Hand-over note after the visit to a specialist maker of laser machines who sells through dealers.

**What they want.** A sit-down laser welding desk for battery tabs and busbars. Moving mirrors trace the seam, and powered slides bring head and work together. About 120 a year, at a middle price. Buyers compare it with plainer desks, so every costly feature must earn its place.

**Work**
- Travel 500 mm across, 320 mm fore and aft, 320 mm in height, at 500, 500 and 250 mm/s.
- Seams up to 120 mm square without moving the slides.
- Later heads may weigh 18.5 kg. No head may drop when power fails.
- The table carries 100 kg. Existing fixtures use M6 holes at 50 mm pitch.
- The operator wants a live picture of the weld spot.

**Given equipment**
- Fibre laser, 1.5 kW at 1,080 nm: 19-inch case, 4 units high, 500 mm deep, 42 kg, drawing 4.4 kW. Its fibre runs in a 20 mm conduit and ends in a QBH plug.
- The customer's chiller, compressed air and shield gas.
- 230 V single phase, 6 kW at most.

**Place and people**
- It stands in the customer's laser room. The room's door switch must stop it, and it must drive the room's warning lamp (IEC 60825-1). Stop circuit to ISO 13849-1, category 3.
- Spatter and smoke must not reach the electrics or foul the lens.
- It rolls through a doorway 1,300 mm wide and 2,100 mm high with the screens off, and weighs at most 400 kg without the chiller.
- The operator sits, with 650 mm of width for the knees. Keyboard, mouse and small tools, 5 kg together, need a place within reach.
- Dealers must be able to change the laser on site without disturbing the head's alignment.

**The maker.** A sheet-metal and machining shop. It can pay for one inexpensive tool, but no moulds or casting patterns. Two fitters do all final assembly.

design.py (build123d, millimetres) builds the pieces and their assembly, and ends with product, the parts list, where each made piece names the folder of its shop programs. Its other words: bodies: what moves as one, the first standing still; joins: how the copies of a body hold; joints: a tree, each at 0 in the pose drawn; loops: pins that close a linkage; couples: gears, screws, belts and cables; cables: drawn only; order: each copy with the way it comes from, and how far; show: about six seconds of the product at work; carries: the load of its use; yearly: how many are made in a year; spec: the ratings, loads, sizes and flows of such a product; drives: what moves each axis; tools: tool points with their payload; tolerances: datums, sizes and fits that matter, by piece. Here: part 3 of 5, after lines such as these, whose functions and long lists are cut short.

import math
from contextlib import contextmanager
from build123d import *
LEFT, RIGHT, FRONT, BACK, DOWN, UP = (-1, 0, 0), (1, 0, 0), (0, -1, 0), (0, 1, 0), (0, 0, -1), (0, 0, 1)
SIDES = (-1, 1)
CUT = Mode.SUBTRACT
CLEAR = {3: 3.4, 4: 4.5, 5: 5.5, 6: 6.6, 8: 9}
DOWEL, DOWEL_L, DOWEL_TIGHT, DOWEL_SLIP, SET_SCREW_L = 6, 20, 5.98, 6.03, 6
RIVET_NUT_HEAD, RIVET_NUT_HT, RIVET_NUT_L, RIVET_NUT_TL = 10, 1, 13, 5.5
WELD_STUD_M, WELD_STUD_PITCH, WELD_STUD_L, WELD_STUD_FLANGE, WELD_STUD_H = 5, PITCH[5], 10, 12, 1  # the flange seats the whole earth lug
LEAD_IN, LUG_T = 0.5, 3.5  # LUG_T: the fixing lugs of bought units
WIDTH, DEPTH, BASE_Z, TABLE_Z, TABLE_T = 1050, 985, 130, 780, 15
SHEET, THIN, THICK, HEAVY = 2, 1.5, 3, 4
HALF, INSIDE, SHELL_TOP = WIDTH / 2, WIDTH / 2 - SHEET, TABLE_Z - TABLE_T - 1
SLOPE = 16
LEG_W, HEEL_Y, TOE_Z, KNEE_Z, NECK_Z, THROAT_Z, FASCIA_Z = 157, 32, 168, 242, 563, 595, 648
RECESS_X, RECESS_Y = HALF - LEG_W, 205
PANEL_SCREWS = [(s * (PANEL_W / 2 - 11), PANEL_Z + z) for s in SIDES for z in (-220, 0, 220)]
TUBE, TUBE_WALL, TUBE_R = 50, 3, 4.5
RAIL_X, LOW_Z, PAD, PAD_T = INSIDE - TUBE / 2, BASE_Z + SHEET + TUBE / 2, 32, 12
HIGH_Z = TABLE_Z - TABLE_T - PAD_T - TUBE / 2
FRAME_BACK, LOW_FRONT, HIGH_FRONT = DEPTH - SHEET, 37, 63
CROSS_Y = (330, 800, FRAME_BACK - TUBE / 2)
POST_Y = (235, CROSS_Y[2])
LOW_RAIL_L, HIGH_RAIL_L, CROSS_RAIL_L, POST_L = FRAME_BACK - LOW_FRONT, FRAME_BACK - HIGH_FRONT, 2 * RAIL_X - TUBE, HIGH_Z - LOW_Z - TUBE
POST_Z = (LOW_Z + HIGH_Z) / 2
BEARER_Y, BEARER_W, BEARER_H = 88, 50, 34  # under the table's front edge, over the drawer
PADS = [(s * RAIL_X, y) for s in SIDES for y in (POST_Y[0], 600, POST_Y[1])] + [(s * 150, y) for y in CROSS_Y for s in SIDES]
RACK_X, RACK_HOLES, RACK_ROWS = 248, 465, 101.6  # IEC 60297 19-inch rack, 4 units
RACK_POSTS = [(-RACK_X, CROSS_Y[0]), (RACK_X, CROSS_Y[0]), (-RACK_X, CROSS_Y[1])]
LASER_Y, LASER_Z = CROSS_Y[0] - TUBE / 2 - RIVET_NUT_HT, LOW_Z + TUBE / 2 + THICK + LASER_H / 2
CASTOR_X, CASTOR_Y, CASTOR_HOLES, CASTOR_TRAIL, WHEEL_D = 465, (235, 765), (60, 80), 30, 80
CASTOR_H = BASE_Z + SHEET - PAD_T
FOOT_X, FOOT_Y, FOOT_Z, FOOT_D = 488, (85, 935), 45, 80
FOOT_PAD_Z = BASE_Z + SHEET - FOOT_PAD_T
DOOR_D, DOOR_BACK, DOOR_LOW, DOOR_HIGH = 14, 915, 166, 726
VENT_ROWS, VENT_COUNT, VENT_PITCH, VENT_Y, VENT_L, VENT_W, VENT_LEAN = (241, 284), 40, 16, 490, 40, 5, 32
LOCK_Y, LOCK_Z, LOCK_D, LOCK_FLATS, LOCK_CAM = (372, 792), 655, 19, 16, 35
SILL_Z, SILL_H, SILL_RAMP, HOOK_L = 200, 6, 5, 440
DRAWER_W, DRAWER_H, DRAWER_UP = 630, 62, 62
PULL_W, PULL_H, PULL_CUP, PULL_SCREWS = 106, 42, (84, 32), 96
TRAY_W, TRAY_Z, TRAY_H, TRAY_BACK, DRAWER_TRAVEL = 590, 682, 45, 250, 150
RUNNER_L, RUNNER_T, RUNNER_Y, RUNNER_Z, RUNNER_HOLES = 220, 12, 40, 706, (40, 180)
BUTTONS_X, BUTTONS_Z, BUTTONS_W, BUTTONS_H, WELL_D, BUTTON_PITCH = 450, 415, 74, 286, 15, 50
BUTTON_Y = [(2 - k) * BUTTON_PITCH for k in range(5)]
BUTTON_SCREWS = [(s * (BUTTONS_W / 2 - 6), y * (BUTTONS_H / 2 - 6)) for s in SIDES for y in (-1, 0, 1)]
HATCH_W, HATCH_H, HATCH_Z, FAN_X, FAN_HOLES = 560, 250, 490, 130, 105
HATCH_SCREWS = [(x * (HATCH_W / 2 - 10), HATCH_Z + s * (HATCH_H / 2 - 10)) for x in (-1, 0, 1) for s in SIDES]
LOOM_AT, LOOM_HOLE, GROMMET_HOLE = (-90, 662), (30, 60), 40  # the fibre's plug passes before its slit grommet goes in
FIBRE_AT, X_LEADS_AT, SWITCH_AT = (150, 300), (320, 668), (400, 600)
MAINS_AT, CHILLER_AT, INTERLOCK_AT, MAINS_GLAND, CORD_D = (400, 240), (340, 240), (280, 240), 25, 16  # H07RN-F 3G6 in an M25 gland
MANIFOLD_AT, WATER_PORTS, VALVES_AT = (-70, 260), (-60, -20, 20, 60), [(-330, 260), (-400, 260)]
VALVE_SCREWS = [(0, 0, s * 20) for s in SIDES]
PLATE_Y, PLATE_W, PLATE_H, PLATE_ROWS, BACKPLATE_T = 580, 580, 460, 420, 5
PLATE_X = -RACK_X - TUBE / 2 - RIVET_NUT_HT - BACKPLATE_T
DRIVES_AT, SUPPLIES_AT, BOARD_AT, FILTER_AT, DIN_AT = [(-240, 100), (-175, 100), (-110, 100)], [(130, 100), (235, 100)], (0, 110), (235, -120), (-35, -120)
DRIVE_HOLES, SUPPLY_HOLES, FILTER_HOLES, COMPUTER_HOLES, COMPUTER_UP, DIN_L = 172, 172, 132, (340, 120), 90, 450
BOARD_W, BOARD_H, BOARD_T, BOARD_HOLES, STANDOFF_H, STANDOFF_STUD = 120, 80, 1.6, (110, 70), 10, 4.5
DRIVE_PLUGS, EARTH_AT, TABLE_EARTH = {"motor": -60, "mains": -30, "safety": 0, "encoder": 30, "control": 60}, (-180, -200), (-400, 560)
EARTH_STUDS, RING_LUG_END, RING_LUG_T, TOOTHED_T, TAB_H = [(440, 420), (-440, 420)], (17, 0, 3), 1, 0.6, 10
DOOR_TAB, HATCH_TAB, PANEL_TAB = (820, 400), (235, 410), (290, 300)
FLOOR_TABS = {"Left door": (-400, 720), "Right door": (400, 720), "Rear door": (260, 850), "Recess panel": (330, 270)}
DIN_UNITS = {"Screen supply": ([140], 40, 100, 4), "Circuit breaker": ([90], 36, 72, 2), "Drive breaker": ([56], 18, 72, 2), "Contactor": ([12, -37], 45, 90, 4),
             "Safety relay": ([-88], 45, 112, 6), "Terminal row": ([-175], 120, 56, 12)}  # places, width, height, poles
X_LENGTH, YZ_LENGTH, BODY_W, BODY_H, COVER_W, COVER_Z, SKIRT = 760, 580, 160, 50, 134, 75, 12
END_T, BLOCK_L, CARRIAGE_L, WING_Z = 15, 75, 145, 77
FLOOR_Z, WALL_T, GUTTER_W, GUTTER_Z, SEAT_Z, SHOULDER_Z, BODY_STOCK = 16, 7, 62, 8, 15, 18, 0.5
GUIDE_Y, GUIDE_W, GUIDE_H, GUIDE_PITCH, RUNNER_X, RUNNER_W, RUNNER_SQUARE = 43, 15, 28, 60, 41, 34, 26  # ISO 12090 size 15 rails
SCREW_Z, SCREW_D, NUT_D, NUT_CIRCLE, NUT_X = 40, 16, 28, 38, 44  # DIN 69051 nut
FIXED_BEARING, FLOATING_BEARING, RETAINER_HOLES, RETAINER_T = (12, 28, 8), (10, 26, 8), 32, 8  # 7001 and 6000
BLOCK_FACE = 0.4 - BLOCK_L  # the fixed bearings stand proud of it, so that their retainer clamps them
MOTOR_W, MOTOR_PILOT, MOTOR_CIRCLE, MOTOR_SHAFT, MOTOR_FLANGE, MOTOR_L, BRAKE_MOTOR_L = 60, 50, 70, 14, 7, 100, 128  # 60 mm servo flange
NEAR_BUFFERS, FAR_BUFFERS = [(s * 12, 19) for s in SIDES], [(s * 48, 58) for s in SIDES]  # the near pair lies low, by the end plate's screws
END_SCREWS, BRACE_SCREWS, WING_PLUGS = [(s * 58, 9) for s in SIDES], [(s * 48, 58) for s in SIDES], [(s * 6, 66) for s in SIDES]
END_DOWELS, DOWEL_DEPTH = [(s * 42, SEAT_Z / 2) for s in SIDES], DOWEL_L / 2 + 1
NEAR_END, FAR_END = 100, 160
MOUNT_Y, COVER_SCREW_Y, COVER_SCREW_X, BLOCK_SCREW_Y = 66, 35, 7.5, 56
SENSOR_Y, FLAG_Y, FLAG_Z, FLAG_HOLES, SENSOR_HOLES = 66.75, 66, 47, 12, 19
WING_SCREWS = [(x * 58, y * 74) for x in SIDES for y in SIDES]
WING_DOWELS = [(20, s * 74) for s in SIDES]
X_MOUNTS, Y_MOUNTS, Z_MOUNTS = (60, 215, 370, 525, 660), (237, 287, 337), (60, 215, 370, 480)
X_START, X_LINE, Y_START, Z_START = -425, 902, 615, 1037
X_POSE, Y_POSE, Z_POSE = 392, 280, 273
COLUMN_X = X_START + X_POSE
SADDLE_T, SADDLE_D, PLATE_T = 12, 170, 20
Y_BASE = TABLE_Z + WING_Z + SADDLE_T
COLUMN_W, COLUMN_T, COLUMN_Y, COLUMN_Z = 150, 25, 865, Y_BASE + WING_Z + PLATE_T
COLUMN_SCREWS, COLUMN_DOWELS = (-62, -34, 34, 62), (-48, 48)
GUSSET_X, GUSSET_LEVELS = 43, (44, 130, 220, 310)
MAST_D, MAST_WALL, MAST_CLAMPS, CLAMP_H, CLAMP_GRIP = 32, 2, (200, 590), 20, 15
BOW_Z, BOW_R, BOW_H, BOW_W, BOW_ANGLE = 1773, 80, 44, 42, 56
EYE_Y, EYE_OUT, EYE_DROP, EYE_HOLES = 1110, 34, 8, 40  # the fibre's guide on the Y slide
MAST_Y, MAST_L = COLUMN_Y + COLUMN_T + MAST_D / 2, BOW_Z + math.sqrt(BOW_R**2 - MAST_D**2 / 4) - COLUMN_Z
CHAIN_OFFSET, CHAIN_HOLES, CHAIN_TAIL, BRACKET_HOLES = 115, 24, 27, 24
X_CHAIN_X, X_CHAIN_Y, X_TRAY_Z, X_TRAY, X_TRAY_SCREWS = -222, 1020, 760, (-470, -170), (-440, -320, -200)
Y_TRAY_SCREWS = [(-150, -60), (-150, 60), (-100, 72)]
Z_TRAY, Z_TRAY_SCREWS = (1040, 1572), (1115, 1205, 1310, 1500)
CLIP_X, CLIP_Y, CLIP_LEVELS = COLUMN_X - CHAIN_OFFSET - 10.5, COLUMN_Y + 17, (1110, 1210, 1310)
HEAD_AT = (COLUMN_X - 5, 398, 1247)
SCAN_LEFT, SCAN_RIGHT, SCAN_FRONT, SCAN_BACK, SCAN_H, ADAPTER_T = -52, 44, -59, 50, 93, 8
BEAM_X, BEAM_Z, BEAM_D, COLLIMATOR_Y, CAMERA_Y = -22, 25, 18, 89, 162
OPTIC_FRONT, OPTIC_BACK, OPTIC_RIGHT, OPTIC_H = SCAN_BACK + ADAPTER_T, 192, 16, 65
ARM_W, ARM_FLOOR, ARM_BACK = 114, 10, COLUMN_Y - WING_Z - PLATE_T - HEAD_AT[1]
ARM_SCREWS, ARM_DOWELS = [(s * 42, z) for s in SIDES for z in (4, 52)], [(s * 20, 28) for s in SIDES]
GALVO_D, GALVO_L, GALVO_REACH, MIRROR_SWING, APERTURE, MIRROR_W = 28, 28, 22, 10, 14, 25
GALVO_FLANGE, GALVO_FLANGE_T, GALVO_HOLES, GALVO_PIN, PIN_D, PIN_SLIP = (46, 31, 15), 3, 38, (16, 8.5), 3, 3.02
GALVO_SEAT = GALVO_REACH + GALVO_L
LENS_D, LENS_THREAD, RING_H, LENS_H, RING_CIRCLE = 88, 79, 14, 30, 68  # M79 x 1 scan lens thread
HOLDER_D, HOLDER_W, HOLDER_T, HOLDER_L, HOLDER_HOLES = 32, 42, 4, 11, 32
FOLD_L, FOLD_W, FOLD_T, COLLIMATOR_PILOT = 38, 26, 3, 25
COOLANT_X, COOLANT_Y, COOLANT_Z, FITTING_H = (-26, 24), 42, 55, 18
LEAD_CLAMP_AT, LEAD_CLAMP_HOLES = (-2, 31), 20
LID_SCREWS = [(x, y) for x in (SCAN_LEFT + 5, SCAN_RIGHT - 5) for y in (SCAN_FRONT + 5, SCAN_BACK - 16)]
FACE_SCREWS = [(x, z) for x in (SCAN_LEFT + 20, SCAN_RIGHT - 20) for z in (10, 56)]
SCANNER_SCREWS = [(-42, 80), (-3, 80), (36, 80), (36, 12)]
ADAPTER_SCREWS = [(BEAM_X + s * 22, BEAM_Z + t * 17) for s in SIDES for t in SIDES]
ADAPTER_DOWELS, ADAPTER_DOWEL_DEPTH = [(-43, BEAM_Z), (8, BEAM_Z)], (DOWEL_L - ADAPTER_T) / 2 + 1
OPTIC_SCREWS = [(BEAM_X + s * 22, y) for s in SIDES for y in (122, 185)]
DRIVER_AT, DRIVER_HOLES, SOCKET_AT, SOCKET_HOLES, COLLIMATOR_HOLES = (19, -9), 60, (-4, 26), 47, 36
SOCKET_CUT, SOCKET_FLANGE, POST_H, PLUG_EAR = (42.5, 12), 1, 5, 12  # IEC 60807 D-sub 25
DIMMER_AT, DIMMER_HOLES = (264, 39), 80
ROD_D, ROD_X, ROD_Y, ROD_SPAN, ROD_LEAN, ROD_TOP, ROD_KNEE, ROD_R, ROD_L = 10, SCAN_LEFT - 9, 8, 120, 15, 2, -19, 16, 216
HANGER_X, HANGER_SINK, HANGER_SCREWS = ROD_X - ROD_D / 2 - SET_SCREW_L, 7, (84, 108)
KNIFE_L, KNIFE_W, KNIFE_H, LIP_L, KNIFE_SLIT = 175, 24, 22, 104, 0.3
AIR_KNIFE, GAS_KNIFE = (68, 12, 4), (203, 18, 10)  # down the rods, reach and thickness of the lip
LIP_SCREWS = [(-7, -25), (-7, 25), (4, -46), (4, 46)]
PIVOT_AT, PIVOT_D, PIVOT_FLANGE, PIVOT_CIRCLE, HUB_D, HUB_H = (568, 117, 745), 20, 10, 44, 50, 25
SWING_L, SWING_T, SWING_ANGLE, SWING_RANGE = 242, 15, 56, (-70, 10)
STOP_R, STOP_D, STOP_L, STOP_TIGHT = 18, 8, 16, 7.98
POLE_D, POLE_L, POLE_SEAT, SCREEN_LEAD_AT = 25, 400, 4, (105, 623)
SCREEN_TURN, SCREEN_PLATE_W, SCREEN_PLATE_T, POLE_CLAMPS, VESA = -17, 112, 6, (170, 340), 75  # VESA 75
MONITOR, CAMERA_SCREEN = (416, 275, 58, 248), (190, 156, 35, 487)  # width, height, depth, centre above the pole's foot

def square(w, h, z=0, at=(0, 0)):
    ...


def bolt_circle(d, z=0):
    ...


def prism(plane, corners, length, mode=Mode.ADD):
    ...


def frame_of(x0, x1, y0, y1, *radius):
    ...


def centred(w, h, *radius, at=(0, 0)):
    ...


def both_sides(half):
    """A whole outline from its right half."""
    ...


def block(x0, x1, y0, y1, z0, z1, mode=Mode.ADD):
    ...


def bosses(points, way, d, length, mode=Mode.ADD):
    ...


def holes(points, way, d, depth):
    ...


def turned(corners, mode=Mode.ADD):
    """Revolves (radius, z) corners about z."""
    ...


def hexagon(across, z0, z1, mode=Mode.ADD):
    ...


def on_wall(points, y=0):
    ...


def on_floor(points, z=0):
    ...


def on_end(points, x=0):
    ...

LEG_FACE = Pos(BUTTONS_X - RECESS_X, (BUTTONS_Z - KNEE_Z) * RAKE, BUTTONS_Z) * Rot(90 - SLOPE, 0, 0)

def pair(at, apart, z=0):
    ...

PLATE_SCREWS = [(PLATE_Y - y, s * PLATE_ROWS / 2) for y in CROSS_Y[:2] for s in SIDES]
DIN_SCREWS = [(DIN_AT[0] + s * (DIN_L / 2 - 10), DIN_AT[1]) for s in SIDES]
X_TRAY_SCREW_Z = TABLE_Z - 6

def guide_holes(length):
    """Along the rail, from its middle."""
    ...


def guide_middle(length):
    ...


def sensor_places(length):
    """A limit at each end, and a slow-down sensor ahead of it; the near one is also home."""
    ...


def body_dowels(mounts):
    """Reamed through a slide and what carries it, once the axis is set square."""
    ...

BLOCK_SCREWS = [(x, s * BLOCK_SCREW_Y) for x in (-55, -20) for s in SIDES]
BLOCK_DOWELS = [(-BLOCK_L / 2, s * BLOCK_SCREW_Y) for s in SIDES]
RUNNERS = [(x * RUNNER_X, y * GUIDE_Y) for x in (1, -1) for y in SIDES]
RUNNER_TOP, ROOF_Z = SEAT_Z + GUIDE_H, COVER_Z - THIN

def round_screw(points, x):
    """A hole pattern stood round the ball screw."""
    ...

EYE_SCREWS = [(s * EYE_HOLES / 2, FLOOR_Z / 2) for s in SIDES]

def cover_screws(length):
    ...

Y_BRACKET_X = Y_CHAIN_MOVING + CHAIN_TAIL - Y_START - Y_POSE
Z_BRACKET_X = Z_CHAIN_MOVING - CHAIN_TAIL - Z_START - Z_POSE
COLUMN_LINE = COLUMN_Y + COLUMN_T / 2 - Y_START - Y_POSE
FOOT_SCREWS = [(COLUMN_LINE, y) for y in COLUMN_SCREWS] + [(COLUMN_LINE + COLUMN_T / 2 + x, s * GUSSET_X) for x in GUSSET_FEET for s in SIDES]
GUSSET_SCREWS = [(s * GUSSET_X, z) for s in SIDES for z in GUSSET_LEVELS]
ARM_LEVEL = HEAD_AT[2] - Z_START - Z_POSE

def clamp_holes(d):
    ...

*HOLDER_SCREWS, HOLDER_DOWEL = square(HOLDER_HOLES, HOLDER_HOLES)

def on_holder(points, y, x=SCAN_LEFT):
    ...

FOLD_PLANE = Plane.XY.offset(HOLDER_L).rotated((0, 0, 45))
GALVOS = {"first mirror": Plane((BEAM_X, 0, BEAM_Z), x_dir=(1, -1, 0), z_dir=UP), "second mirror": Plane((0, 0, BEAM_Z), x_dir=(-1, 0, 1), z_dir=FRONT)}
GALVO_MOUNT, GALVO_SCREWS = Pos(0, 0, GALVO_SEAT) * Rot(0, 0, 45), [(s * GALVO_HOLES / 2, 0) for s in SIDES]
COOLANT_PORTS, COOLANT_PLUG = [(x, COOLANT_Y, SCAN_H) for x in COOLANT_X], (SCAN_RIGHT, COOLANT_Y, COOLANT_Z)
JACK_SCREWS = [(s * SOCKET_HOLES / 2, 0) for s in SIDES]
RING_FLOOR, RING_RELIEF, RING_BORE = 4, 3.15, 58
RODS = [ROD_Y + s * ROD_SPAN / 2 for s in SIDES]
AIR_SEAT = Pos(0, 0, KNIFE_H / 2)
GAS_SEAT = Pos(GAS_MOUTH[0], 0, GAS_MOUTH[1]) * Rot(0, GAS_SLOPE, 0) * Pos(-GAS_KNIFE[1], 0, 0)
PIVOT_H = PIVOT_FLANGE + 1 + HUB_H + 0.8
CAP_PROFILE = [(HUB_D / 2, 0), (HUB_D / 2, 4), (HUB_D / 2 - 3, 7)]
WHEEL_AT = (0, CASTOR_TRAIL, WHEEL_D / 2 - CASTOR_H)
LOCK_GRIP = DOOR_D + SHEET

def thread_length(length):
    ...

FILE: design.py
def make_field_lens():
    with BuildPart() as part:
        r, t = LENS_D / 2, LENS_THREAD / 2
        turned([(0, 1), (t - 4, 1), (t - 4, 5), (t, 5), (t, 0), (r, 0), (r, 1 - LENS_H), (r - 1, -LENS_H), (r - 7, -LENS_H), (r - 7, 1 - LENS_H),
                (r - 6, 1 - LENS_H), (r - 6, 3 - LENS_H), (0, 3 - LENS_H)])
    return part.part


def make_lens_window():
    with BuildPart() as part:
        bosses([(0, 0, 3 - LENS_H)], DOWN, LENS_D - 12, 2)
    return part.part


def make_fold_mirror():
    with BuildPart() as part:
        prism(FOLD_PLANE, frame_of(-FOLD_W / 2, FOLD_W / 2, -FOLD_T, 0), FOLD_L)
    return part.part


COLLIMATOR_H, QBH_L, QBH_WATER, CAMERA_LENS_H, CAMERA_H = 122, 116, 55, 70, 36
TERMINAL_SCREW = (-5, -2)


def make_collimator():
    with BuildPart() as part:
        prism(Plane.XY, centred(48, 48, 4), 8)
        turned([(0, 8), (19, 8), (19, 70), (16, 74), (16, 96), (19, 96), (19, 116), (14, COLLIMATOR_H), (0, COLLIMATOR_H)])
        holes([(0, 0, COLLIMATOR_H)], DOWN, 15, 30)  # QBH bayonet
        bosses([(0, 0, 0)], DOWN, COLLIMATOR_PILOT - 0.02, 3)
        holes([(0, 0, -3)], UP, BEAM_D, 9)
        holes(square(COLLIMATOR_HOLES, COLLIMATOR_HOLES), UP, CLEAR[4], 8)
    return part.part


def make_fibre_plug():
    with BuildPart() as part:
        turned([(0, -30), (7, -30), (7.5, -29), (7.5, 0), (12, 0), (12, 8), (10, 8), (10, QBH_L), (0, QBH_L)])
        for side in SIDES:
            bosses([(0, 0, QBH_WATER)], (0, side, 1), 7, 22)
    return part.part


def make_camera_lens():
    with BuildPart() as part:
        top = CAMERA_LENS_H
        turned([(0, -6), (12, -6), (12, 0), (17, 0), (17, 12), (14, 12), (14, 50), (17, 52), (17, top), (12.7, top), (12.7, top + 4), (0, top + 4)])  # C-mount
        holes([(0, 0, -6)], UP, BEAM_D, 1)  # the filter lies behind its retaining ring
        add(make_camera_filter(), mode=CUT)
    return part.part


def make_camera_filter():
    with BuildPart() as part:
        bosses([(0, 0, -5)], UP, 20, 2)
    return part.part


def make_camera():
    with BuildPart() as part:
        prism(Plane.XY, centred(42, 42, 3), CAMERA_H)
        holes([(0, 0, 0)], UP, 25.4, 6)
        bosses([(10, -10, CAMERA_H)], UP, 8, 10)
        block(-16, -2, 4, 18, CAMERA_H - 4, CAMERA_H, CUT)
        holes([(*TERMINAL_SCREW, CAMERA_H)], DOWN, 3, 7)
    return part.part


def make_video_plug():
    with BuildPart() as part:
        turned([(4, 0), (6.5, 0), (6.5, 24), (4, 42), (0, 42), (0, 10), (4, 10)])
    return part.part


def make_camera_terminal():
    with BuildPart() as part:
        block(-15.9, -2.1, 4.1, 17.9, -4, 0)
        block(-20, 2, -8, 26, 0, 10)
        holes([(*TERMINAL_SCREW, 0)], UP, CLEAR[3], 10)
    return part.part


def make_lamp_dimmer():
    with BuildPart() as part:
        prism(Plane.XY, centred(104, 46, 3), 12)
        holes([(s * DIMMER_HOLES / 2, 0, 12) for s in SIDES], DOWN, 6.5, 9)
        holes([(s * DIMMER_HOLES / 2, 0, 12) for s in SIDES], DOWN, CLEAR[3], 12)
    return part.part


def make_lamp_plug():
    with BuildPart() as part:
        turned([(0, 0), (5, 0), (6, -10), (12, -16), (13, -44, 3), (0, -44)])
        holes([(0, 0, 0)], DOWN, 7, 20)
    return part.part


def make_cable_coupler():
    with BuildPart() as part:
        turned([(0, -22), (7, -22), (11, -14), (11, -4), (13, -4), (13, 6), (11, 6), (11, 14), (7, 22), (0, 22)])
        for side in SIDES:
            holes([(0, 0, side * 22)], (0, 0, -side), 7, 18)
    return part.part


def make_hose_elbow():
    with BuildPart() as part:
        bosses([(0, 0, 0)], DOWN, 5, 4)
        hexagon(9, 0, 4)
        bosses([(0, 0, 4)], UP, 10, 13)
        bosses([(0, 0, 11)], RIGHT, 10.5, 20)
        holes([(0, 0, -4)], UP, 2.5, 15)
        holes([(0, 0, 11)], RIGHT, 4, 20)
    return part.part


def make_hose_fitting():
    with BuildPart() as part:
        bosses([(0, 0, 0)], DOWN, 6, 5)
        hexagon(10, 0, 8)
        bosses([(0, 0, 0)], UP, 9.8, FITTING_H)
        holes([(0, 0, -5)], UP, 4, FITTING_H + 5)
    return part.part


def make_coolant_plug():
    with BuildPart() as part:
        bosses([(0, 0, 0)], DOWN, 8, 8)
        hexagon(4, -4, 0, CUT)
    return part.part


def make_lead_clamp():
    with BuildPart() as part:
        prism(Plane.YZ.offset(-4), both_sides([(3, 6, 2.9), (3, 0), (14, 0), (14, 3), (5, 3), (5, 8, 4)]), 8)
        holes(pair((0, 0), LEAD_CLAMP_HOLES), UP, CLEAR[3], 3)
    return part.part


def make_cable_clip():
    with BuildPart() as part:
        foot = COLUMN_Y + THICK - CLIP_Y
        prism(Plane.XY.offset(-5), both_sides([(13.5, foot), (13.5, 6.5, 4)]), 10)
        prism(Plane.XY.offset(-5), centred(23, 9, 2), 10, CUT)
    return part.part


def screen_case(w, h, d, bezel, keys):
    """The VESA face lies on y = 0 and the picture faces -y."""
    with BuildPart() as part:
        with BuildSketch(Plane.XZ):
            RectangleRounded(0.6 * w, 0.7 * h, 10)
        with BuildSketch(Plane.XZ.offset(d - 18)):
            RectangleRounded(w - 24, h - 24, 10)
        loft()
        prism(Plane.XZ.offset(d - 18), centred(w, h, 3), 18)
        prism(Plane.XZ.offset(d), centred(w - 2 * bezel, h - 2 * bezel - 8, at=(0, 4)), -3, CUT)
        bosses([((k - (keys - 1) / 2) * 14, -d, bezel / 2 + 5 - h / 2) for k in range(keys)], FRONT, 5, 1)
        holes([(x, 0, z) for x, z, _ in square(VESA, VESA)], FRONT, 4, 8)
    return part.part


def screen_panel(w, h, d, bezel):
    with BuildPart() as part:
        prism(Plane.XZ.offset(d - 3), centred(w - 2 * bezel - 2.4, h - 2 * bezel - 10.4, at=(0, 4)), 1)
    return part.part


def make_monitor():
    return screen_case(*MONITOR[:3], 13, 3)


def make_monitor_panel():
    return screen_panel(*MONITOR[:3], 13)


def make_camera_screen():
    return screen_case(*CAMERA_SCREEN[:3], 16, 7)


def make_camera_screen_panel():
    return screen_panel(*CAMERA_SCREEN[:3], 16)


def make_keyboard():
    with BuildPart() as part:
        prism(Plane.XY, centred(288, 130, 10), 15)
        with Locations((0, 0, 17)), GridLocations(19, 19, 14, 6):
            Box(16, 16, 4)
    return part.part


def make_mouse():
    with BuildPart() as part:
        prism(Plane.XY, centred(60, 100, 28), 32)
        fillet(part.edges().group_by(Axis.Z)[-1], 20)
    return part.part


# ---------------------------------------------------------------- Where each copy sits, and the order of assembly
# Screws in the slides, the head and the screen arm go in with medium thread locker.

PLACES, BODIES, STEPS = {}, {"frame": []}, [[]]
JOINS, JOINTS, COUPLES, DRIVES, LOOPS = [], [], [], [], []
MACHINE = Rot(0, 0, 90) * Pos(0, -DEPTH / 2, 0)  # the operator's side faces +x


def facing(origin, z, x=None):
    return Plane(origin, x_dir=x, z_dir=z).location


class Site:
    """A frame on one body, in which copies are placed in the order of assembly."""

    def __init__(self, body, frame):
        self.body, self.frame = body, frame

    def at(self, place=Pos(), body=None):
        return Site(body or self.body, self.frame * place)

    def point(self, p):
        return [round(v, 4) for v in (self.frame * Pos(*p)).position]

    def way(self, w):
        return [round(v, 6) for v in ((self.frame * Pos(*w)).position - self.frame.position).normalized()]

    def copy(self, name, place=Pos(), body=None):
        PLACES.setdefault(name, []).append(self.frame * place)
        label = f"{name}-{len(PLACES[name])}"
        BODIES.setdefault(body or self.body, []).append(label)
        return label

    def step(self, copies, way=UP, travel=60, then=()):
        if then:
            moves = [Vector(way) * travel, *map(Vector, then)]
            STEPS[-1].append({"put": copies, "path": [[round(v * move.length, 3) for v in self.way(move)] for move in moves]})
        else:
            STEPS[-1].append({"put": copies, "from": self.way(way), "travel": travel})
        return copies

    def put(self, name, place=Pos(), *approach):
        return self.step([self.copy(name, place)], *approach)[0]

    def put_all(self, name, places, *approach):
        return self.step([self.copy(name, place) for place in places], *approach)

    def screws(self, name, points, way, travel=40, then=()):
        """Fasteners whose heads look along way."""
        return self.put_all(name, [facing(p, way) for p in points], way, travel, then)

    @contextmanager
    def group(self, name, *approach):
        STEPS.append([])
        yield
        steps = STEPS.pop()
        STEPS[-1].append({"group": name, "steps": steps})
        self.step(["@" + name], *approach)


def join(how, first, *others):
    JOINS.extend([other, first, how] for other in others)


CABINET = Site("frame", MACHINE)
FASCIA = Pos(0, 0, FASCIA_Z) * Rot(90 - SLOPE, 0, 0)
CONSOLE = CABINET.at(Pos(RECESS_X, 0, 0) * LEG_FACE * Pos(0, 0, -SHEET - WELL_D))
BACKPLATE = CABINET.at(facing((PLATE_X, PLATE_Y, POST_Z), LEFT, FRONT))
PLATE_LUG = BACKPLATE.at(Pos(*EARTH_AT))
CABINET_LUGS = [CABINET.at(facing(p, FRONT, DOWN)) for p in on_wall(EARTH_STUDS, FRAME_BACK - WELD_STUD_H)]
TABLE_LUG = CABINET.at(facing((*TABLE_EARTH, TABLE_Z - TABLE_T), DOWN, BACK))
RUNNER_BACK = TRAY_W / 2 + RUNNER_T


def weld_cabinet(site):
    """MIG welds on the frame, stitch welds on the shell; the outside seams are dressed."""
    floor = site.put("Floor sheet", Pos(0, 0, BASE_Z))
    low = site.put_all("Bottom rail", [facing((s * RAIL_X, FRAME_BACK - LOW_RAIL_L / 2, LOW_Z), (0, s, 0), (-s, 0, 0)) for s in SIDES])
    under = site.put_all("Cross rail", [facing((0, y, LOW_Z), RIGHT, BACK) for y in CROSS_Y])
    join("weld", floor, *low, *under, *site.screws("Earth tab", on_floor(FLOOR_TABS.values(), BASE_Z + SHEET), UP))
    for side, rail in zip(SIDES, low):
        pads = site.put_all("Castor pad", [Pos(side * CASTOR_X, y, CASTOR_H) for y in CASTOR_Y], DOWN)
        join("weld", rail, *pads, *site.put_all("Foot pad", [Pos(side * FOOT_X, y, FOOT_PAD_Z) for y in FOOT_Y], DOWN))
        join("weld", under[1], pads[1])
    posts = site.put_all("Post", [Pos(s * RAIL_X, y, POST_Z) for s in SIDES for y in POST_Y])
    rack = site.put_all("Rack post", [Pos(x, y, POST_Z) for x, y in RACK_POSTS])
    join("weld", site.put("Laser shelf", Pos(0, LASER_Y, LOW_Z + TUBE / 2)), *under[:2])
    high = site.put_all("Top rail", [facing((s * RAIL_X, FRAME_BACK - HIGH_RAIL_L / 2, HIGH_Z), BACK, RIGHT) for s in SIDES])
    over = site.put_all("Cross rail", [facing((0, y, HIGH_Z), RIGHT, BACK) for y in CROSS_Y])
    join("weld", site.put("Table bearer", Pos(0, BEARER_Y, TABLE_Z - TABLE_T)), *high)
    for k in range(2):
        join("weld", low[k], *under, *posts[2 * k:2 * k + 2])
        join("weld", high[k], *over, *posts[2 * k:2 * k + 2])
    for post, (_, y) in zip(rack, RACK_POSTS):
        join("weld", post, under[CROSS_Y.index(y)], over[CROSS_Y.index(y)])
    for pad, (x, y) in zip(site.put_all("Table pad", [Pos(x, y, HIGH_Z + TUBE / 2) for x, y in PADS]), PADS):
        join("weld", high[x > 0] if abs(x) == RAIL_X else over[CROSS_Y.index(y)], pad)
    with site.group("back sheet", BACK):
        back = site.put("Back sheet", Pos(0, DEPTH, 0))
        for name, places in (("Weld nut M4", HATCH_SCREWS), ("Weld stud", EARTH_STUDS)):
            join("weld", back, *site.screws(name, on_wall(places, FRAME_BACK), FRONT))
    join("weld", back, floor, under[2], over[2])
    with site.group("recess wall", FRONT, 240):
        wall = site.put("Recess wall", Pos(0, RECESS_Y + SHEET, 0))
        join("weld", wall, *site.screws("Weld nut M4", on_wall(PANEL_SCREWS, RECESS_Y + SHEET), BACK))
    cheeks = site.put_all("Cheek", [Pos(-RECESS_X - SHEET, 0, 0), Pos(RECESS_X, 0, 0)], FRONT, 240)
    legs = [site.put("Left leg", Pos(-HALF, 0, 0), FRONT, 150)]
    with site.group("right leg", FRONT, 150):
        legs.append(site.put("Right leg", Pos(RECESS_X, 0, 0)))
        join("weld", CONSOLE.put("Button well", Pos(0, 0, -SHEET), DOWN), legs[1], *CONSOLE.screws("Weld nut M3", on_floor(BUTTON_SCREWS, -SHEET), DOWN))
    with site.group("soffit", FRONT, 300):
        soffit = site.put("Soffit", Pos(0, 0, FASCIA_Z))
        join("weld", soffit, *site.put_all("Runner bracket", [facing((s * RUNNER_BACK, RUNNER_Y + RUNNER_L / 2, FASCIA_Z + SHEET), UP, (s, 0, 0)) for s in SIDES]))
    fascia = site.put("Fascia", FASCIA * Rot(0, 180, 0), FRONT)
    sides = [site.put("Left side", Pos(-HALF, 0, 0), LEFT), site.put("Right side", Pos(INSIDE, 0, 0), RIGHT)]
    join("weld", wall, floor, soffit, *cheeks)
    for k in range(2):
        join("weld", sides[k], low[k], high[k], back, legs[k], soffit, fascia)
        join("weld", cheeks[k], legs[k], floor, soffit)
    join("weld", site.put("Screen bracket", Pos(PIVOT_AT) * Rot(180, 0, 0), RIGHT), sides[1], high[1])


def fit_castors(site):
    for side in SIDES:
        for y in CASTOR_Y:
            castor = site.at(Pos(side * CASTOR_X, y, CASTOR_H))
            castor.step([castor.copy("Castor fork"), castor.copy("Castor wheel", Pos(WHEEL_AT))], DOWN)
            castor.screws("Cap screw M8x12", square(*CASTOR_HOLES, -4), DOWN)
        for y in FOOT_Y:
            foot = site.at(Pos(side * FOOT_X, y, FOOT_Z))
            with foot.group(f"foot {len(PLACES.get('Foot stud', [])) + 1}", DOWN):
                foot.step([foot.copy("Foot stud"), foot.copy("Foot sole")])
                foot.put("Foot locknut", Pos(0, 0, FOOT_PAD_Z - FOOT_Z - 8))


def fit_panel_unit(site, outer, inner, thickness=SHEET, then=()):
    """A button, socket or gland from the outside of a panel, and its nut or contacts from the inside."""
    site.put(outer)
    site.put(inner, Pos(0, 0, -thickness) * Rot(180, 0, 0), DOWN, 60, then)


def fit_earth_lug(site, fastener):
    site.put("Ring lug")
    site.put("Toothed washer", Pos(0, 0, RING_LUG_T))
    site.put(fastener, Pos(0, 0, RING_LUG_T + TOOTHED_T))

def fit_electrics(site):
    plate, ears = BACKPLATE, [p[:2] for p in square(RACK_HOLES, RACK_ROWS, at=(0, LASER_Z))]
    nuts = site.screws("Rivet nut", on_wall(ears, LASER_Y + RIVET_NUT_HT), FRONT) + plate.screws("Rivet nut", on_floor(PLATE_SCREWS, -BACKPLATE_T - RIVET_NUT_HT), UP)
    for nut, post in zip(nuts, (1, 1, 2, 2, 1, 1, 3, 3)):
        join("crimp", f"Rack post-{post}", nut)
    with plate.group("wired backplate", UP, 420):
        plate.put("Backplate")
        for name, places, apart in (("Servo drive", DRIVES_AT, DRIVE_HOLES), ("Control supply", SUPPLIES_AT[:1], SUPPLY_HOLES),
                                    ("Scanner supply", SUPPLIES_AT[1:], SUPPLY_HOLES), ("Mains filter", [FILTER_AT], FILTER_HOLES)):
            plate.put_all(name, [Pos(*at) for at in places])
            plate.screws("Button screw M4x8", [p for at in places for p in pair(at, apart, LUG_T)], UP, 160)
        rail = plate.put("DIN rail", Pos(*DIN_AT))
        plate.screws("Button screw M4x6", on_floor(DIN_SCREWS, 1), UP)
        for name, x in [(name, x) for name, (places, *_) in DIN_UNITS.items() for x in places]:
            join("clamp", rail, plate.put(name, Pos(x, DIN_AT[1]), LEFT, DIN_L + 20))
        fit_earth_lug(PLATE_LUG, "Earth stud")
        plate.screws("Standoff", square(*BOARD_HOLES, at=BOARD_AT), UP)
        plate.put("IO board", Pos(*BOARD_AT, STANDOFF_H))
        plate.screws("Button screw M3x6", square(*BOARD_HOLES, STANDOFF_H + BOARD_T, BOARD_AT), UP)
        plate.put("Computer", Pos(0, COMPUTER_UP, -BACKPLATE_T) * Rot(180, 0, 0), DOWN)
        plate.screws("Button screw M4x8", square(*COMPUTER_HOLES, -BACKPLATE_T - LUG_T, (0, COMPUTER_UP)), DOWN, 120)
    plate.screws("Button screw M5x20", on_floor(PLATE_SCREWS), UP, 280)
    site.put("Fibre laser", Pos(0, LASER_Y, LASER_Z), FRONT, 900)
    site.screws("Button screw M5x20", on_wall(ears, LASER_Y - 4), FRONT, 320)
    for name, places in (("Water manifold", [MANIFOLD_AT]), ("Solenoid valve", VALVES_AT)):
        site.put_all(name, [Pos(p) for p in on_wall(places, FRAME_BACK)], FRONT, 85, [(0, 0, 600)])
        site.screws("Button screw M4x8", [(x, DEPTH, z + up) for x, z in places for *_, up in VALVE_SCREWS], BACK)
    for lug in CABINET_LUGS:
        fit_earth_lug(lug, "Earth nut")
    for at, *names in ((MAINS_AT, "Mains gland", "Mains gland nut"), (CHILLER_AT, "Cable gland", "Panel nut"), (INTERLOCK_AT, "Interlock socket", "Panel nut")):
        fit_panel_unit(site.at(facing(*on_wall([at], DEPTH), BACK, RIGHT)), *names, then=[(0, -600, 0)])
    fit_panel_unit(site.at(facing(on_wall([SWITCH_AT], DEPTH)[0], BACK, RIGHT)), "Main switch handle", "Main switch", then=[(0, -250, 0)])
    site.put_all("Grommet", [facing(p, BACK) for p in on_wall([FIBRE_AT, X_LEADS_AT], FRAME_BACK)], BACK)
    site.put("Grommet", facing((INSIDE, *SCREEN_LEAD_AT), RIGHT), RIGHT)
    site.put("Loom grommet", facing(on_wall([LOOM_AT], FRAME_BACK)[0], BACK, RIGHT), BACK)
    with CONSOLE.group("button plate", UP, 90):
        CONSOLE.put("Button plate")
        for name, y in zip(("Emergency stop button", "Key switch", "Start button"), BUTTON_Y):
            CONSOLE.put("Legend ring", Pos(0, y, SHEET))
            fit_panel_unit(CONSOLE.at(Pos(0, y, SHEET + 1)), name, "Contact block", SHEET + 1)
        for y in BUTTON_Y[3:]:
            fit_panel_unit(CONSOLE.at(Pos(0, y, SHEET)), "USB socket", "Panel nut")
    CONSOLE.screws("Button screw M3x8", on_floor(BUTTON_SCREWS, SHEET), UP)


def fit_drawer(site):
    drawer = site.at(body="drawer")
    for side in SIDES:
        place, out = Pos(side * RUNNER_BACK, RUNNER_Y, RUNNER_Z) * Rot(0, 90 + 90 * side, 0), (side, 0, 0)
        # in through the drawer's opening, under the table bearer
        site.step([site.copy("Drawer slide channel", place), drawer.copy("Drawer slide bar", place)], (-side, 0, 0), 20, [(0, -300, 0)])
        site.screws("Button screw M4x6", [(side * (RUNNER_BACK + SHEET), RUNNER_Y + y, RUNNER_Z) for y in RUNNER_HOLES], out, 40, [(0, 50, 0), (0, 0, 200)])
    with drawer.group("drawer", FRONT, 280):
        front = drawer.at(FASCIA * Pos(0, DRAWER_UP, 0))
        tray = drawer.put("Drawer tray", Pos(0, 0, TRAY_Z))
        join("weld", front.put("Drawer front"), tray, *front.screws("Weld nut M3", [(s * PULL_SCREWS / 2, 0, -SHEET) for s in SIDES], DOWN))
        front.put("Drawer pull")
        front.screws("Button screw M3x8", [(s * PULL_SCREWS / 2, 0, 3) for s in SIDES], UP)
    for side in SIDES:
        for y, along in zip(RUNNER_HOLES, (50, -50)):  # down between the bearer and the tray's back
            drawer.screws("Button screw M4x8", [(side * (TRAY_W / 2 - THIN), RUNNER_Y + y, RUNNER_Z)], (-side, 0, 0), 40, [(0, along, 0), (0, 0, 200)])
    JOINTS.append({"name": "drawer", "type": "slide", "on": "frame", "moves": "drawer", "at": site.point((0, RUNNER_Y, RUNNER_Z)), "axis": site.way(FRONT),
                   "range": [0, DRAWER_TRAVEL]})


def build_slide(name, site, base, length, mounts, pose, lead, speed, thrust):
    """One module, from its body outward. Gives the site on top of its carriage's wings."""
    size, motor = "Long" if length == X_LENGTH else "Short", "Brake motor" if name == "Z" else "Servo motor"
    end, carriage = site.at(Pos(length, 0, 0)), site.at(Pos(pose, 0, 0), f"{name} carriage")
    spindle, turning = site.at(facing((length - BLOCK_L, 0, SCREW_Z), RIGHT, DOWN)), f"{name} screw"
    site.put(f"{name} slide body")
    site.screws("Cap screw M6x20", [(x, s * MOUNT_Y, FLOOR_Z - 6.5) for x in mounts for s in SIDES], UP, 70)
    join("press", base, *site.screws("Dowel", on_floor(body_dowels(mounts), -DOWEL_L / 2), UP, 70))
    site.put_all(f"{size} guide rail", [Pos(guide_middle(length), s * GUIDE_Y, SEAT_Z) for s in SIDES])
    site.screws("Cap screw M4x20", [(guide_middle(length) + x, s * GUIDE_Y, SEAT_Z + 9.7) for x in guide_holes(length) for s in SIDES], UP, 60)
    for row in (RUNNERS[2:], RUNNERS[:2]):
        carriage.put_all(f"{size} rail block", [Pos(x, y, SEAT_Z) for x, y in row], RIGHT, length - pose + 100)
    site.put_all("Limit sensor", [Pos(x, SENSOR_Y, FLOOR_Z) for x in sensor_places(length)])
    site.screws("Button screw M3x8", [(x + s * SENSOR_HOLES / 2, SENSOR_Y, FLOOR_Z + 3) for x in sensor_places(length) for s in SIDES], UP, 60)
    with site.group(f"{name} carriage and screw", UP, 80):
        carriage.put("Carriage")
        carriage.put("Sensor flag", Pos(0, FLAG_Y, FLAG_Z), BACK)
        carriage.screws("Button screw M3x6", [(s * FLAG_HOLES / 2, FLAG_Y + THIN, FLAG_Z) for s in SIDES], BACK)
        screw, nut = site.step([spindle.copy(f"{name} ball screw", body=turning),
                                carriage.copy(f"{name} ball nut", facing((NUT_X, 0, SCREW_Z), RIGHT, UP))], RIGHT, pose + 100)
        carriage.screws("Cap screw M5x20", round_screw(bolt_circle(NUT_CIRCLE), NUT_X + 10), RIGHT)  # tightened before the cover goes on, with the carriage near the motor
    with site.group(f"{name} motor block", RIGHT, 100):
        end.put("Motor block")
        for z in (FIXED_BEARING[2], 0):
            spindle.step([spindle.copy("Fixed bearing outer ring", Pos(0, 0, z)), spindle.copy("Fixed bearing inner ring", Pos(0, 0, z), turning)], DOWN)
        spindle.put("Bearing retainer", Pos(0, 0, -RETAINER_T), DOWN)
        spindle.screws("Cap screw M4x16", square(RETAINER_HOLES, RETAINER_HOLES, -RETAINER_T), DOWN)
        end.screws("Buffer", on_end(FAR_BUFFERS, BLOCK_FACE), LEFT)
    join("press", f"{name} slide body-1", *end.screws("Dowel", on_floor(BLOCK_DOWELS, SEAT_Z - DOWEL_L / 2), UP, 80))
    end.screws("Cap screw M6x30", on_floor(BLOCK_SCREWS, SEAT_Z + 20), UP, 80)
    shaft = spindle.at(body=turning)
    shaft.put("Bearing locknut", Pos(0, 0, 2 * FIXED_BEARING[2]), UP, 80)
    coupling = shaft.put("Coupling", Pos(0, 0, 29), UP, 80)
    case, rotor = spindle.step([spindle.copy(motor, Pos(0, 0, BLOCK_L)), shaft.copy(f"{motor} rotor", Pos(0, 0, BLOCK_L))])
    join("clamp", coupling, screw, rotor)
    spindle.screws("Cap screw M5x16", bolt_circle(MOTOR_CIRCLE, BLOCK_L + MOTOR_FLANGE), UP, 150)
    free = Pos(0, 0, -thread_length(length) - FLOATING_BEARING[2])
    spindle.step([spindle.copy("Floating bearing outer ring", free), shaft.copy("Floating bearing inner ring", free)], DOWN)
    shaft.put("Circlip", free * Pos(0, 0, -1), DOWN)
    join("press", f"{name} slide body-1", *site.screws("Dowel", on_end(END_DOWELS, END_T + DOWEL_L / 2), LEFT))
    with site.group(f"{name} end plate", LEFT, 40):
        site.put("End plate")
        site.screws("Buffer", on_end(NEAR_BUFFERS, END_T), RIGHT)
    site.screws("Cap screw M6x20", on_end(END_SCREWS, 6.5), LEFT)
    site.screws("Button screw M4x8", on_end(BRACE_SCREWS), LEFT)
    carriage.screws("Button screw M3x6", on_wall(WING_PLUGS, -BODY_W / 2), FRONT)
    carriage.screws("Cap screw M4x20", [p for at in RUNNERS for p in square(RUNNER_SQUARE, RUNNER_SQUARE, RUNNER_TOP + 16, at)], UP)
    site.put(f"{size} cover")
    site.screws("Button screw M4x8", cover_screws(length), UP)
    line = {"on": site.body, "at": site.point((pose, 0, SCREW_Z)), "axis": site.way(RIGHT)}
    JOINTS.append({"name": name, "type": "slide", "moves": carriage.body, "range": [NEAR_END - pose, length - FAR_END - pose], **line})
    JOINTS.append({"name": turning, "type": "hinge", "moves": turning, **line})
    COUPLES.append({"follows": turning, "drive": name, "ratio": -360 / lead, "between": [screw, nut], "unit": True})
    peak = (3 if name == "Z" else 1.5) * thrust  # X and Y are limited in their drives, to spare X's blocks
    DRIVES.append({"joint": name, "by": [case, rotor], "rated": thrust, "peak": peak, "speed": speed, "brake": name == "Z"})
    wings = carriage.at(Pos(0, 0, WING_Z))
    join("press", f"Carriage-{len(PLACES['Carriage'])}", *wings.screws("Dowel", on_floor(WING_DOWELS, -DOWEL_L / 2), UP))
    return wings


def fit_chain_bracket(wings, x):
    wings.put("Chain bracket", Pos(x, BODY_W / 2, 0), BACK)
    wings.screws("Button screw M4x10", [(x + s * BRACKET_HOLES / 2, BODY_W / 2 + THICK, PLATE_T / 2 + 2) for s in SIDES], BACK, 80)


def screw_tray(site, screw, points, way, travel):
    """Toothed washers bite through the coat and earth the tray."""
    site.screws("Toothed washer M4", points, way, travel)
    site.screws(screw, [Vector(p) + Vector(way) * TOOTHED_T for p in points], way, travel)


def fit_clamps(site, name, tube, d, levels, screw):
    join("clamp", tube, *site.put_all(name, [Pos(0, 0, z) for z in levels], BACK))
    site.screws(screw, [(x, CLAMP_GRIP, z) for x in clamp_holes(d) for z in levels], BACK, 60)


X_SLIDE = CABINET.at(Pos(X_START, X_LINE, TABLE_Z))
Y_SLIDE = CABINET.at(facing((COLUMN_X, Y_START, Y_BASE), UP, BACK), "X carriage")
Z_SLIDE = CABINET.at(facing((COLUMN_X, COLUMN_Y, Z_START), FRONT, UP), "Y carriage")
COLUMN = CABINET.at(Pos(COLUMN_X, COLUMN_Y, COLUMN_Z), "Y carriage")
BOW = CABINET.at(Pos(COLUMN_X, MAST_Y, BOW_Z), "Y carriage")
FIBRE_GUIDE = Y_SLIDE.at(Pos(EYE_Y - Y_START, -BODY_W / 2, 0) * Rot(0, 0, 180))
FIBRE_EYE = FIBRE_GUIDE.at(Pos(0, EYE_OUT, -EYE_DROP))
HEAD = CABINET.at(Pos(HEAD_AT), "Z carriage")


def build_axes():
    with CABINET.group("table"):
        CABINET.put("Table", Pos(0, 0, TABLE_Z))
        fit_earth_lug(TABLE_LUG, "Earth stud")
    CABINET.screws("Cap screw M8x16", on_floor(PADS, TABLE_Z - 8.5), UP)
    CABINET.put("X chain tray", Pos(0, DEPTH, X_TRAY_Z), BACK)
    screw_tray(CABINET, "Button screw M4x10", [(x, DEPTH + THICK, X_TRAY_SCREW_Z) for x in X_TRAY_SCREWS], BACK, 80)

    wings = build_slide("X", X_SLIDE, "Table-1", X_LENGTH, X_MOUNTS, X_POSE, lead=10, speed=500, thrust=700)
    wings.put("Saddle")
    wings.screws("Cap screw M6x20", on_floor(WING_SCREWS, SADDLE_T - 6.5), UP)
    wings.put("Y chain tray", Pos(0, 0, SADDLE_T))
    screw_tray(wings, "Button screw M4x12", on_floor(Y_TRAY_SCREWS, SADDLE_T + HEAVY), UP, 40)

    wings = build_slide("Y", Y_SLIDE, "Saddle-1", YZ_LENGTH, Y_MOUNTS, Y_POSE, lead=10, speed=500, thrust=700)
    guide = FIBRE_GUIDE.put("Fibre guide", Pos(), BACK)
    FIBRE_GUIDE.screws("Button screw M4x10", on_wall(EYE_SCREWS, THICK), BACK, 80)
    join("snap", guide, FIBRE_EYE.put("Fibre bush"))
    with wings.group("column"):
        join("press", wings.put("Column foot"), *wings.screws("Dowel", [(COLUMN_LINE, y, PLATE_T - DOWEL_L / 2) for y in COLUMN_DOWELS], UP))
        COLUMN.put("Column")
        COLUMN.put_all("Column gusset", [Pos(s * GUSSET_X, COLUMN_T, 0) for s in SIDES], BACK, 100)
        COLUMN.screws("Cap screw M6x30", on_wall(GUSSET_SCREWS, 6.5), FRONT, 80)
        wings.screws("Cap screw M8x25", on_floor(FOOT_SCREWS, 9), DOWN)
    wings.screws("Cap screw M6x30", on_floor(WING_SCREWS, PLATE_T), UP)
    fit_chain_bracket(wings, Y_BRACKET_X)
    COLUMN.put("Z chain tray", Pos(), LEFT)
    screw_tray(COLUMN, "Button screw M4x10", [(-COLUMN_W / 2 - THICK, 16, z - COLUMN_Z) for z in Z_TRAY_SCREWS], LEFT, 100)

    wings = build_slide("Z", Z_SLIDE, "Column-1", YZ_LENGTH, Z_MOUNTS, Z_POSE, lead=5, speed=250, thrust=1400)
    with wings.group("arm"):
        join("press", wings.put("Arm plate"), *wings.screws("Dowel", [(ARM_LEVEL + z, x, PLATE_T - DOWEL_L / 2) for x, z in ARM_DOWELS], UP))
        HEAD.put("Arm", Pos(), FRONT)
        wings.screws("Cap screw M8x25", [(ARM_LEVEL + z, x, 9) for x, z in ARM_SCREWS], DOWN)
    wings.screws("Cap screw M6x30", on_floor(WING_SCREWS, PLATE_T), UP)
    fit_chain_bracket(wings, Z_BRACKET_X)

    with COLUMN.group("mast", BACK, 100):
        mast, floor = COLUMN.put("Mast", Pos(0, MAST_Y - COLUMN_Y, 0)), BOW.put("Bow floor")
        join("weld", floor, mast, *[BOW.put("Bow cheek", Pos(s * (BOW_W + SHEET) / 2, 0, 0), (s, 0, 0)) for s in SIDES])
    fit_clamps(COLUMN.at(Pos(0, COLUMN_T, 0)), "Mast clamp", mast, MAST_D, MAST_CLAMPS, "Cap screw M5x25")


KNIVES = [HEAD.at(Pos(ROD_X, ROD_Y, ROD_KNEE) * Rot(0, ROD_LEAN, 0) * Pos(0, 0, -size[0])) for size in (AIR_KNIFE, GAS_KNIFE)]
FIBRE_SOCKET = HEAD.at(Pos(BEAM_X, COLLIMATOR_Y, OPTIC_H + COLLIMATOR_H))
CAMERA_TOP = HEAD.at(Pos(BEAM_X, CAMERA_Y, OPTIC_H + CAMERA_LENS_H + CAMERA_H))
LEAD_CLAMP = HEAD.at(facing((SCAN_LEFT, *LEAD_CLAMP_AT), LEFT, FRONT))
LAMP_PLUG_AT = (-56, -114, -250)


def build_head(site):
    with site.group("beam block", UP, 90):
        beam_block = site.put("Beam block")
        for name, y in (("Dichroic mirror", COLLIMATOR_Y), ("Camera mirror", CAMERA_Y)):
            holder = site.at(facing((SCAN_LEFT, y, BEAM_Z), RIGHT, BACK))
            join("press", beam_block, holder.put("Dowel", Pos(HOLDER_DOWEL) * Pos(0, 0, -HOLDER_T), DOWN))
            with holder.group(name.lower(), DOWN):
                join("glue", holder.put("Mirror holder"), holder.put(name))
            site.screws("Button screw M3x8", on_holder(HOLDER_SCREWS, y, SCAN_LEFT - HOLDER_T), LEFT)
        join("press", site.put("Scanner plate", Pos(), FRONT), *site.screws("Dowel", on_wall(ADAPTER_DOWELS, SCAN_BACK + (ADAPTER_T + DOWEL_L) / 2), FRONT))
        site.screws("Button screw M4x10", on_wall(ADAPTER_SCREWS, SCAN_BACK + 4.5), FRONT)
    site.screws("Cap screw M5x16", on_floor(OPTIC_SCREWS, 4 - ARM_FLOOR), DOWN)
    with site.group("scanner", FRONT):
        site.put("Scanner block")
        site.screws("Coolant plug", [COOLANT_PLUG], RIGHT)
        site.screws("Hose fitting", COOLANT_PORTS, UP)  # the water way is leak-tested before any optics go in
        for name, plane in GALVOS.items():
            galvo = site.at(plane.location)
            motor = galvo.step([galvo.copy("Galvo motor"), galvo.copy("Galvo rotor and mirror", body=name)], UP, 100)
            galvo.at(GALVO_MOUNT).screws("Button screw M3x8", on_floor(GALVO_SCREWS, GALVO_FLANGE_T), UP)
            JOINTS.append({"name": name, "type": "hinge", "on": site.body, "moves": name, "at": galvo.point((0, 0, GALVO_REACH)), "axis": galvo.way(UP),
                           "range": [-MIRROR_SWING, MIRROR_SWING]})
            DRIVES.append({"joint": name, "by": motor, "rated": 0.02, "peak": 0.08, "speed": 1400, "brake": False})
        site.put("Galvo driver", Pos(*DRIVER_AT, BEAM_Z + GALVO_SEAT))
        site.screws("Button screw M3x8", pair(DRIVER_AT, DRIVER_HOLES, BEAM_Z + GALVO_SEAT + 3), UP)
        site.put("Scanner lid", Pos(0, 0, SCAN_H))
        site.screws("Button screw M3x8", on_floor(LID_SCREWS, SCAN_H + THICK), UP)
        port = site.at(Pos(*SOCKET_AT, SCAN_H + THICK))
        port.put("Scanner socket")
        port.screws("Jack post", on_floor(JACK_SCREWS, SOCKET_FLANGE), UP)
        site.put("Scanner cover", Pos(0, SCAN_FRONT, 0), FRONT)
        site.screws("Button screw M3x8", on_wall(FACE_SCREWS, SCAN_FRONT - THICK), FRONT)
        site.put("Lens ring", Rot(180, 0, 0), DOWN)
        site.screws("Button screw M3x8", bolt_circle(RING_CIRCLE, -RING_FLOOR), DOWN)
        site.step([site.copy(name, Pos(0, 0, -RING_H)) for name in ("Field lens", "Lens window")], DOWN)
    site.screws("Cap screw M4x16", on_wall(SCANNER_SCREWS, OPTIC_FRONT), BACK)
    port.put("Scanner plug")
    port.screws("Cap screw M3x16", on_floor(JACK_SCREWS, SOCKET_FLANGE + POST_H + PLUG_EAR), UP)
    collimator = site.put("Collimator", Pos(BEAM_X, COLLIMATOR_Y, OPTIC_H))
    site.screws("Cap screw M4x16", square(COLLIMATOR_HOLES, COLLIMATOR_HOLES, OPTIC_H + 8, (BEAM_X, COLLIMATOR_Y)), UP, 140)
    join("clamp", collimator, FIBRE_SOCKET.put("Fibre plug"))  # a bayonet, locked by a turn of its ring
    site.step([site.copy(name, Pos(BEAM_X, CAMERA_Y, OPTIC_H)) for name in ("Camera lens", "Camera filter")])
    # The video plug is pushed on and locked by its bayonet
    join("press", CAMERA_TOP.put("Camera", Pos(0, 0, -CAMERA_H)), CAMERA_TOP.put("Video plug", Pos(10, -10, 0)))
    CAMERA_TOP.put("Camera terminal")
    CAMERA_TOP.screws("Cap screw M3x16", [(*TERMINAL_SCREW, 10)], UP)
    dimmer = site.at(facing((SCAN_LEFT, *DIMMER_AT), LEFT, FRONT))
    dimmer.put("Lamp dimmer")
    dimmer.screws("Button screw M3x8", [(s * DIMMER_HOLES / 2, 0, 3) for s in SIDES], UP)
    LEAD_CLAMP.put("Lead clamp")
    LEAD_CLAMP.screws("Button screw M3x8", pair((0, 0), LEAD_CLAMP_HOLES, 3), UP)
    site.put("Lamp plug", Pos(LAMP_PLUG_AT), FRONT)
    site.put("Knife hanger", Pos(), LEFT)
    site.screws("Cap screw M4x20", [(HANGER_X + HANGER_SINK, y, -ARM_FLOOR / 2) for y in HANGER_SCREWS], LEFT)
    site.put_all("Knife rod", [Pos(ROD_X, y, 0) for y in RODS], DOWN, 30)
    site.screws("Set screw", [(HANGER_X, y, -ARM_FLOOR / 2) for y in RODS], LEFT)
    for name, knife, size, lip_seat, screw in zip(("Air", "Gas"), KNIVES, (AIR_KNIFE, GAS_KNIFE), (AIR_SEAT, GAS_SEAT), ("Button screw M3x10", "Cap screw M3x16")):
        with knife.group(f"{name.lower()} knife", DOWN, ROD_L + 20 - size[0]):
            knife.put(f"{name} knife")
            knife.put(f"{name} lip", lip_seat)
            knife.at(lip_seat).screws(screw, on_floor(LIP_SCREWS, size[2]), UP)
            knife.put("Hose elbow", facing((-KNIFE_W / 2, 0, 0), LEFT, UP), LEFT)
        knife.screws("Set screw", [(-ROD_D / 2 - SET_SCREW_L, s * ROD_SPAN / 2, 0) for s in SIDES], LEFT)


PIVOT = CABINET.at(Pos(PIVOT_AT))
SWING = PIVOT.at(Pos(0, 0, PIVOT_FLANGE + 1) * Rot(0, 0, SWING_ANGLE), "screen arm")
POLE = SWING.at(Pos(SWING_L, 0, HUB_H - POLE_SEAT) * Rot(0, 0, SCREEN_TURN - SWING_ANGLE))
SCREEN_PLATE = POLE.at(Pos(0, -POLE_D / 2, 0))


def fit_screens():
    join("press", PIVOT.put("Pivot post"), PIVOT.put("Stop pin", Pos(STOP_R, 0, 0)))
    PIVOT.screws("Button screw M5x12", bolt_circle(PIVOT_CIRCLE, -HEAVY), DOWN, 70)
    PIVOT.put("Thrust washer", Pos(0, 0, PIVOT_FLANGE))
    arm = SWING.put("Swing arm")
    spring = PIVOT.put("Wave washer", Pos(0, 0, PIVOT_H - 0.8))
    PIVOT.put("Pivot cap", Pos(0, 0, PIVOT_H))
    PIVOT.screws("Button screw M5x16", [(0, 0, PIVOT_H + CAP_PROFILE[-1][1])], UP)
    pole = POLE.put("Screen pole")
    POLE.screws("Cap screw M8x25", [(0, 0, POLE_SEAT - SWING_T)], DOWN)
    with SCREEN_PLATE.group("screens", FRONT):
        SCREEN_PLATE.put("Screen plate")
        for name, size in (("Monitor", MONITOR), ("Camera screen", CAMERA_SCREEN)):
            SCREEN_PLATE.step([SCREEN_PLATE.copy(part, Pos(0, -SCREEN_PLATE_T, size[3])) for part in (name, f"{name} panel")], FRONT)
            SCREEN_PLATE.screws("Button screw M4x12", [(x, 0, z) for x, z, _ in square(VESA, VESA, at=(0, size[3]))], BACK)
    fit_clamps(SCREEN_PLATE, "Pole clamp", pole, POLE_D, POLE_CLAMPS, "Cap screw M5x20")
    JOINTS.append({"name": "screen swing", "type": "hinge", "on": "frame", "moves": SWING.body, "at": SWING.point((0, 0, HUB_H / 2)), "axis": list(UP),
                   "range": list(SWING_RANGE), "holds_by": [spring, arm]})
    join("rests", "Table-1", CABINET.put("Keyboard", Pos(-8, 140, TABLE_Z)), CABINET.put("Mouse", Pos(270, 110, TABLE_Z) * Rot(0, 0, 50)))


TABS = {**{name: CABINET.at(facing((s * (HALF + DOOR_D - THIN), *DOOR_TAB), (-s, 0, 0), UP)) for s, name in zip(SIDES, ("Left door", "Right door"))},
        "Rear door": CABINET.at(facing(*on_wall([HATCH_TAB], DEPTH), FRONT, UP)), "Recess panel": CABINET.at(facing(*on_wall([PANEL_TAB], RECESS_Y), BACK, UP))}


def close_cabinet(site):
    for side, name in zip(SIDES, ("Left door", "Right door")):
        door = site.at(facing((side * (HALF + DOOR_D), 0, 0), (-side, 0, 0), (0, -side, 0)))
        locks = [Pos(-side * y, LOCK_Z, 0) for y in LOCK_Y]
        with site.group(name.lower(), UP, 14, [(side * 60, 0, 0)]):
            join("weld", door.put(name), door.put("Door hook", Pos(-side * VENT_Y, SILL_Z, 0)), TABS[name].put("Earth tab"))  # spot welds
            door.put_all("Cam lock", locks, DOWN)
            door.put_all("Cam lock nut", [place * Pos(0, 0, THIN) for place in locks])
        door.put_all("Lock cam", [place * Pos(0, 0, LOCK_GRIP) for place in locks], UP, 60, [(side * 90, 0, 0), (0, 200, 0)])
    with site.group("rear door", BACK):
        join("weld", site.put("Rear door", Pos(0, DEPTH + SHEET, 0)), TABS["Rear door"].put("Earth tab"))
        site.put_all("Fan", [facing((s * FAN_X, DEPTH, HATCH_Z), FRONT, RIGHT) for s in SIDES], FRONT)
        site.screws("Panel screw", [(x, DEPTH + SHEET, z) for s in SIDES for x, z, _ in square(FAN_HOLES, FAN_HOLES, at=(s * FAN_X, HATCH_Z))], BACK)
    site.screws("Panel screw", on_wall(HATCH_SCREWS, DEPTH + SHEET), BACK)
    with site.group("recess panel", FRONT, 240):
        join("weld", site.put("Recess panel", Pos(0, RECESS_Y, 0)), TABS["Recess panel"].put("Earth tab"))
    site.screws("Panel screw", on_wall(PANEL_SCREWS, RECESS_Y - SHEET), FRONT, 240)
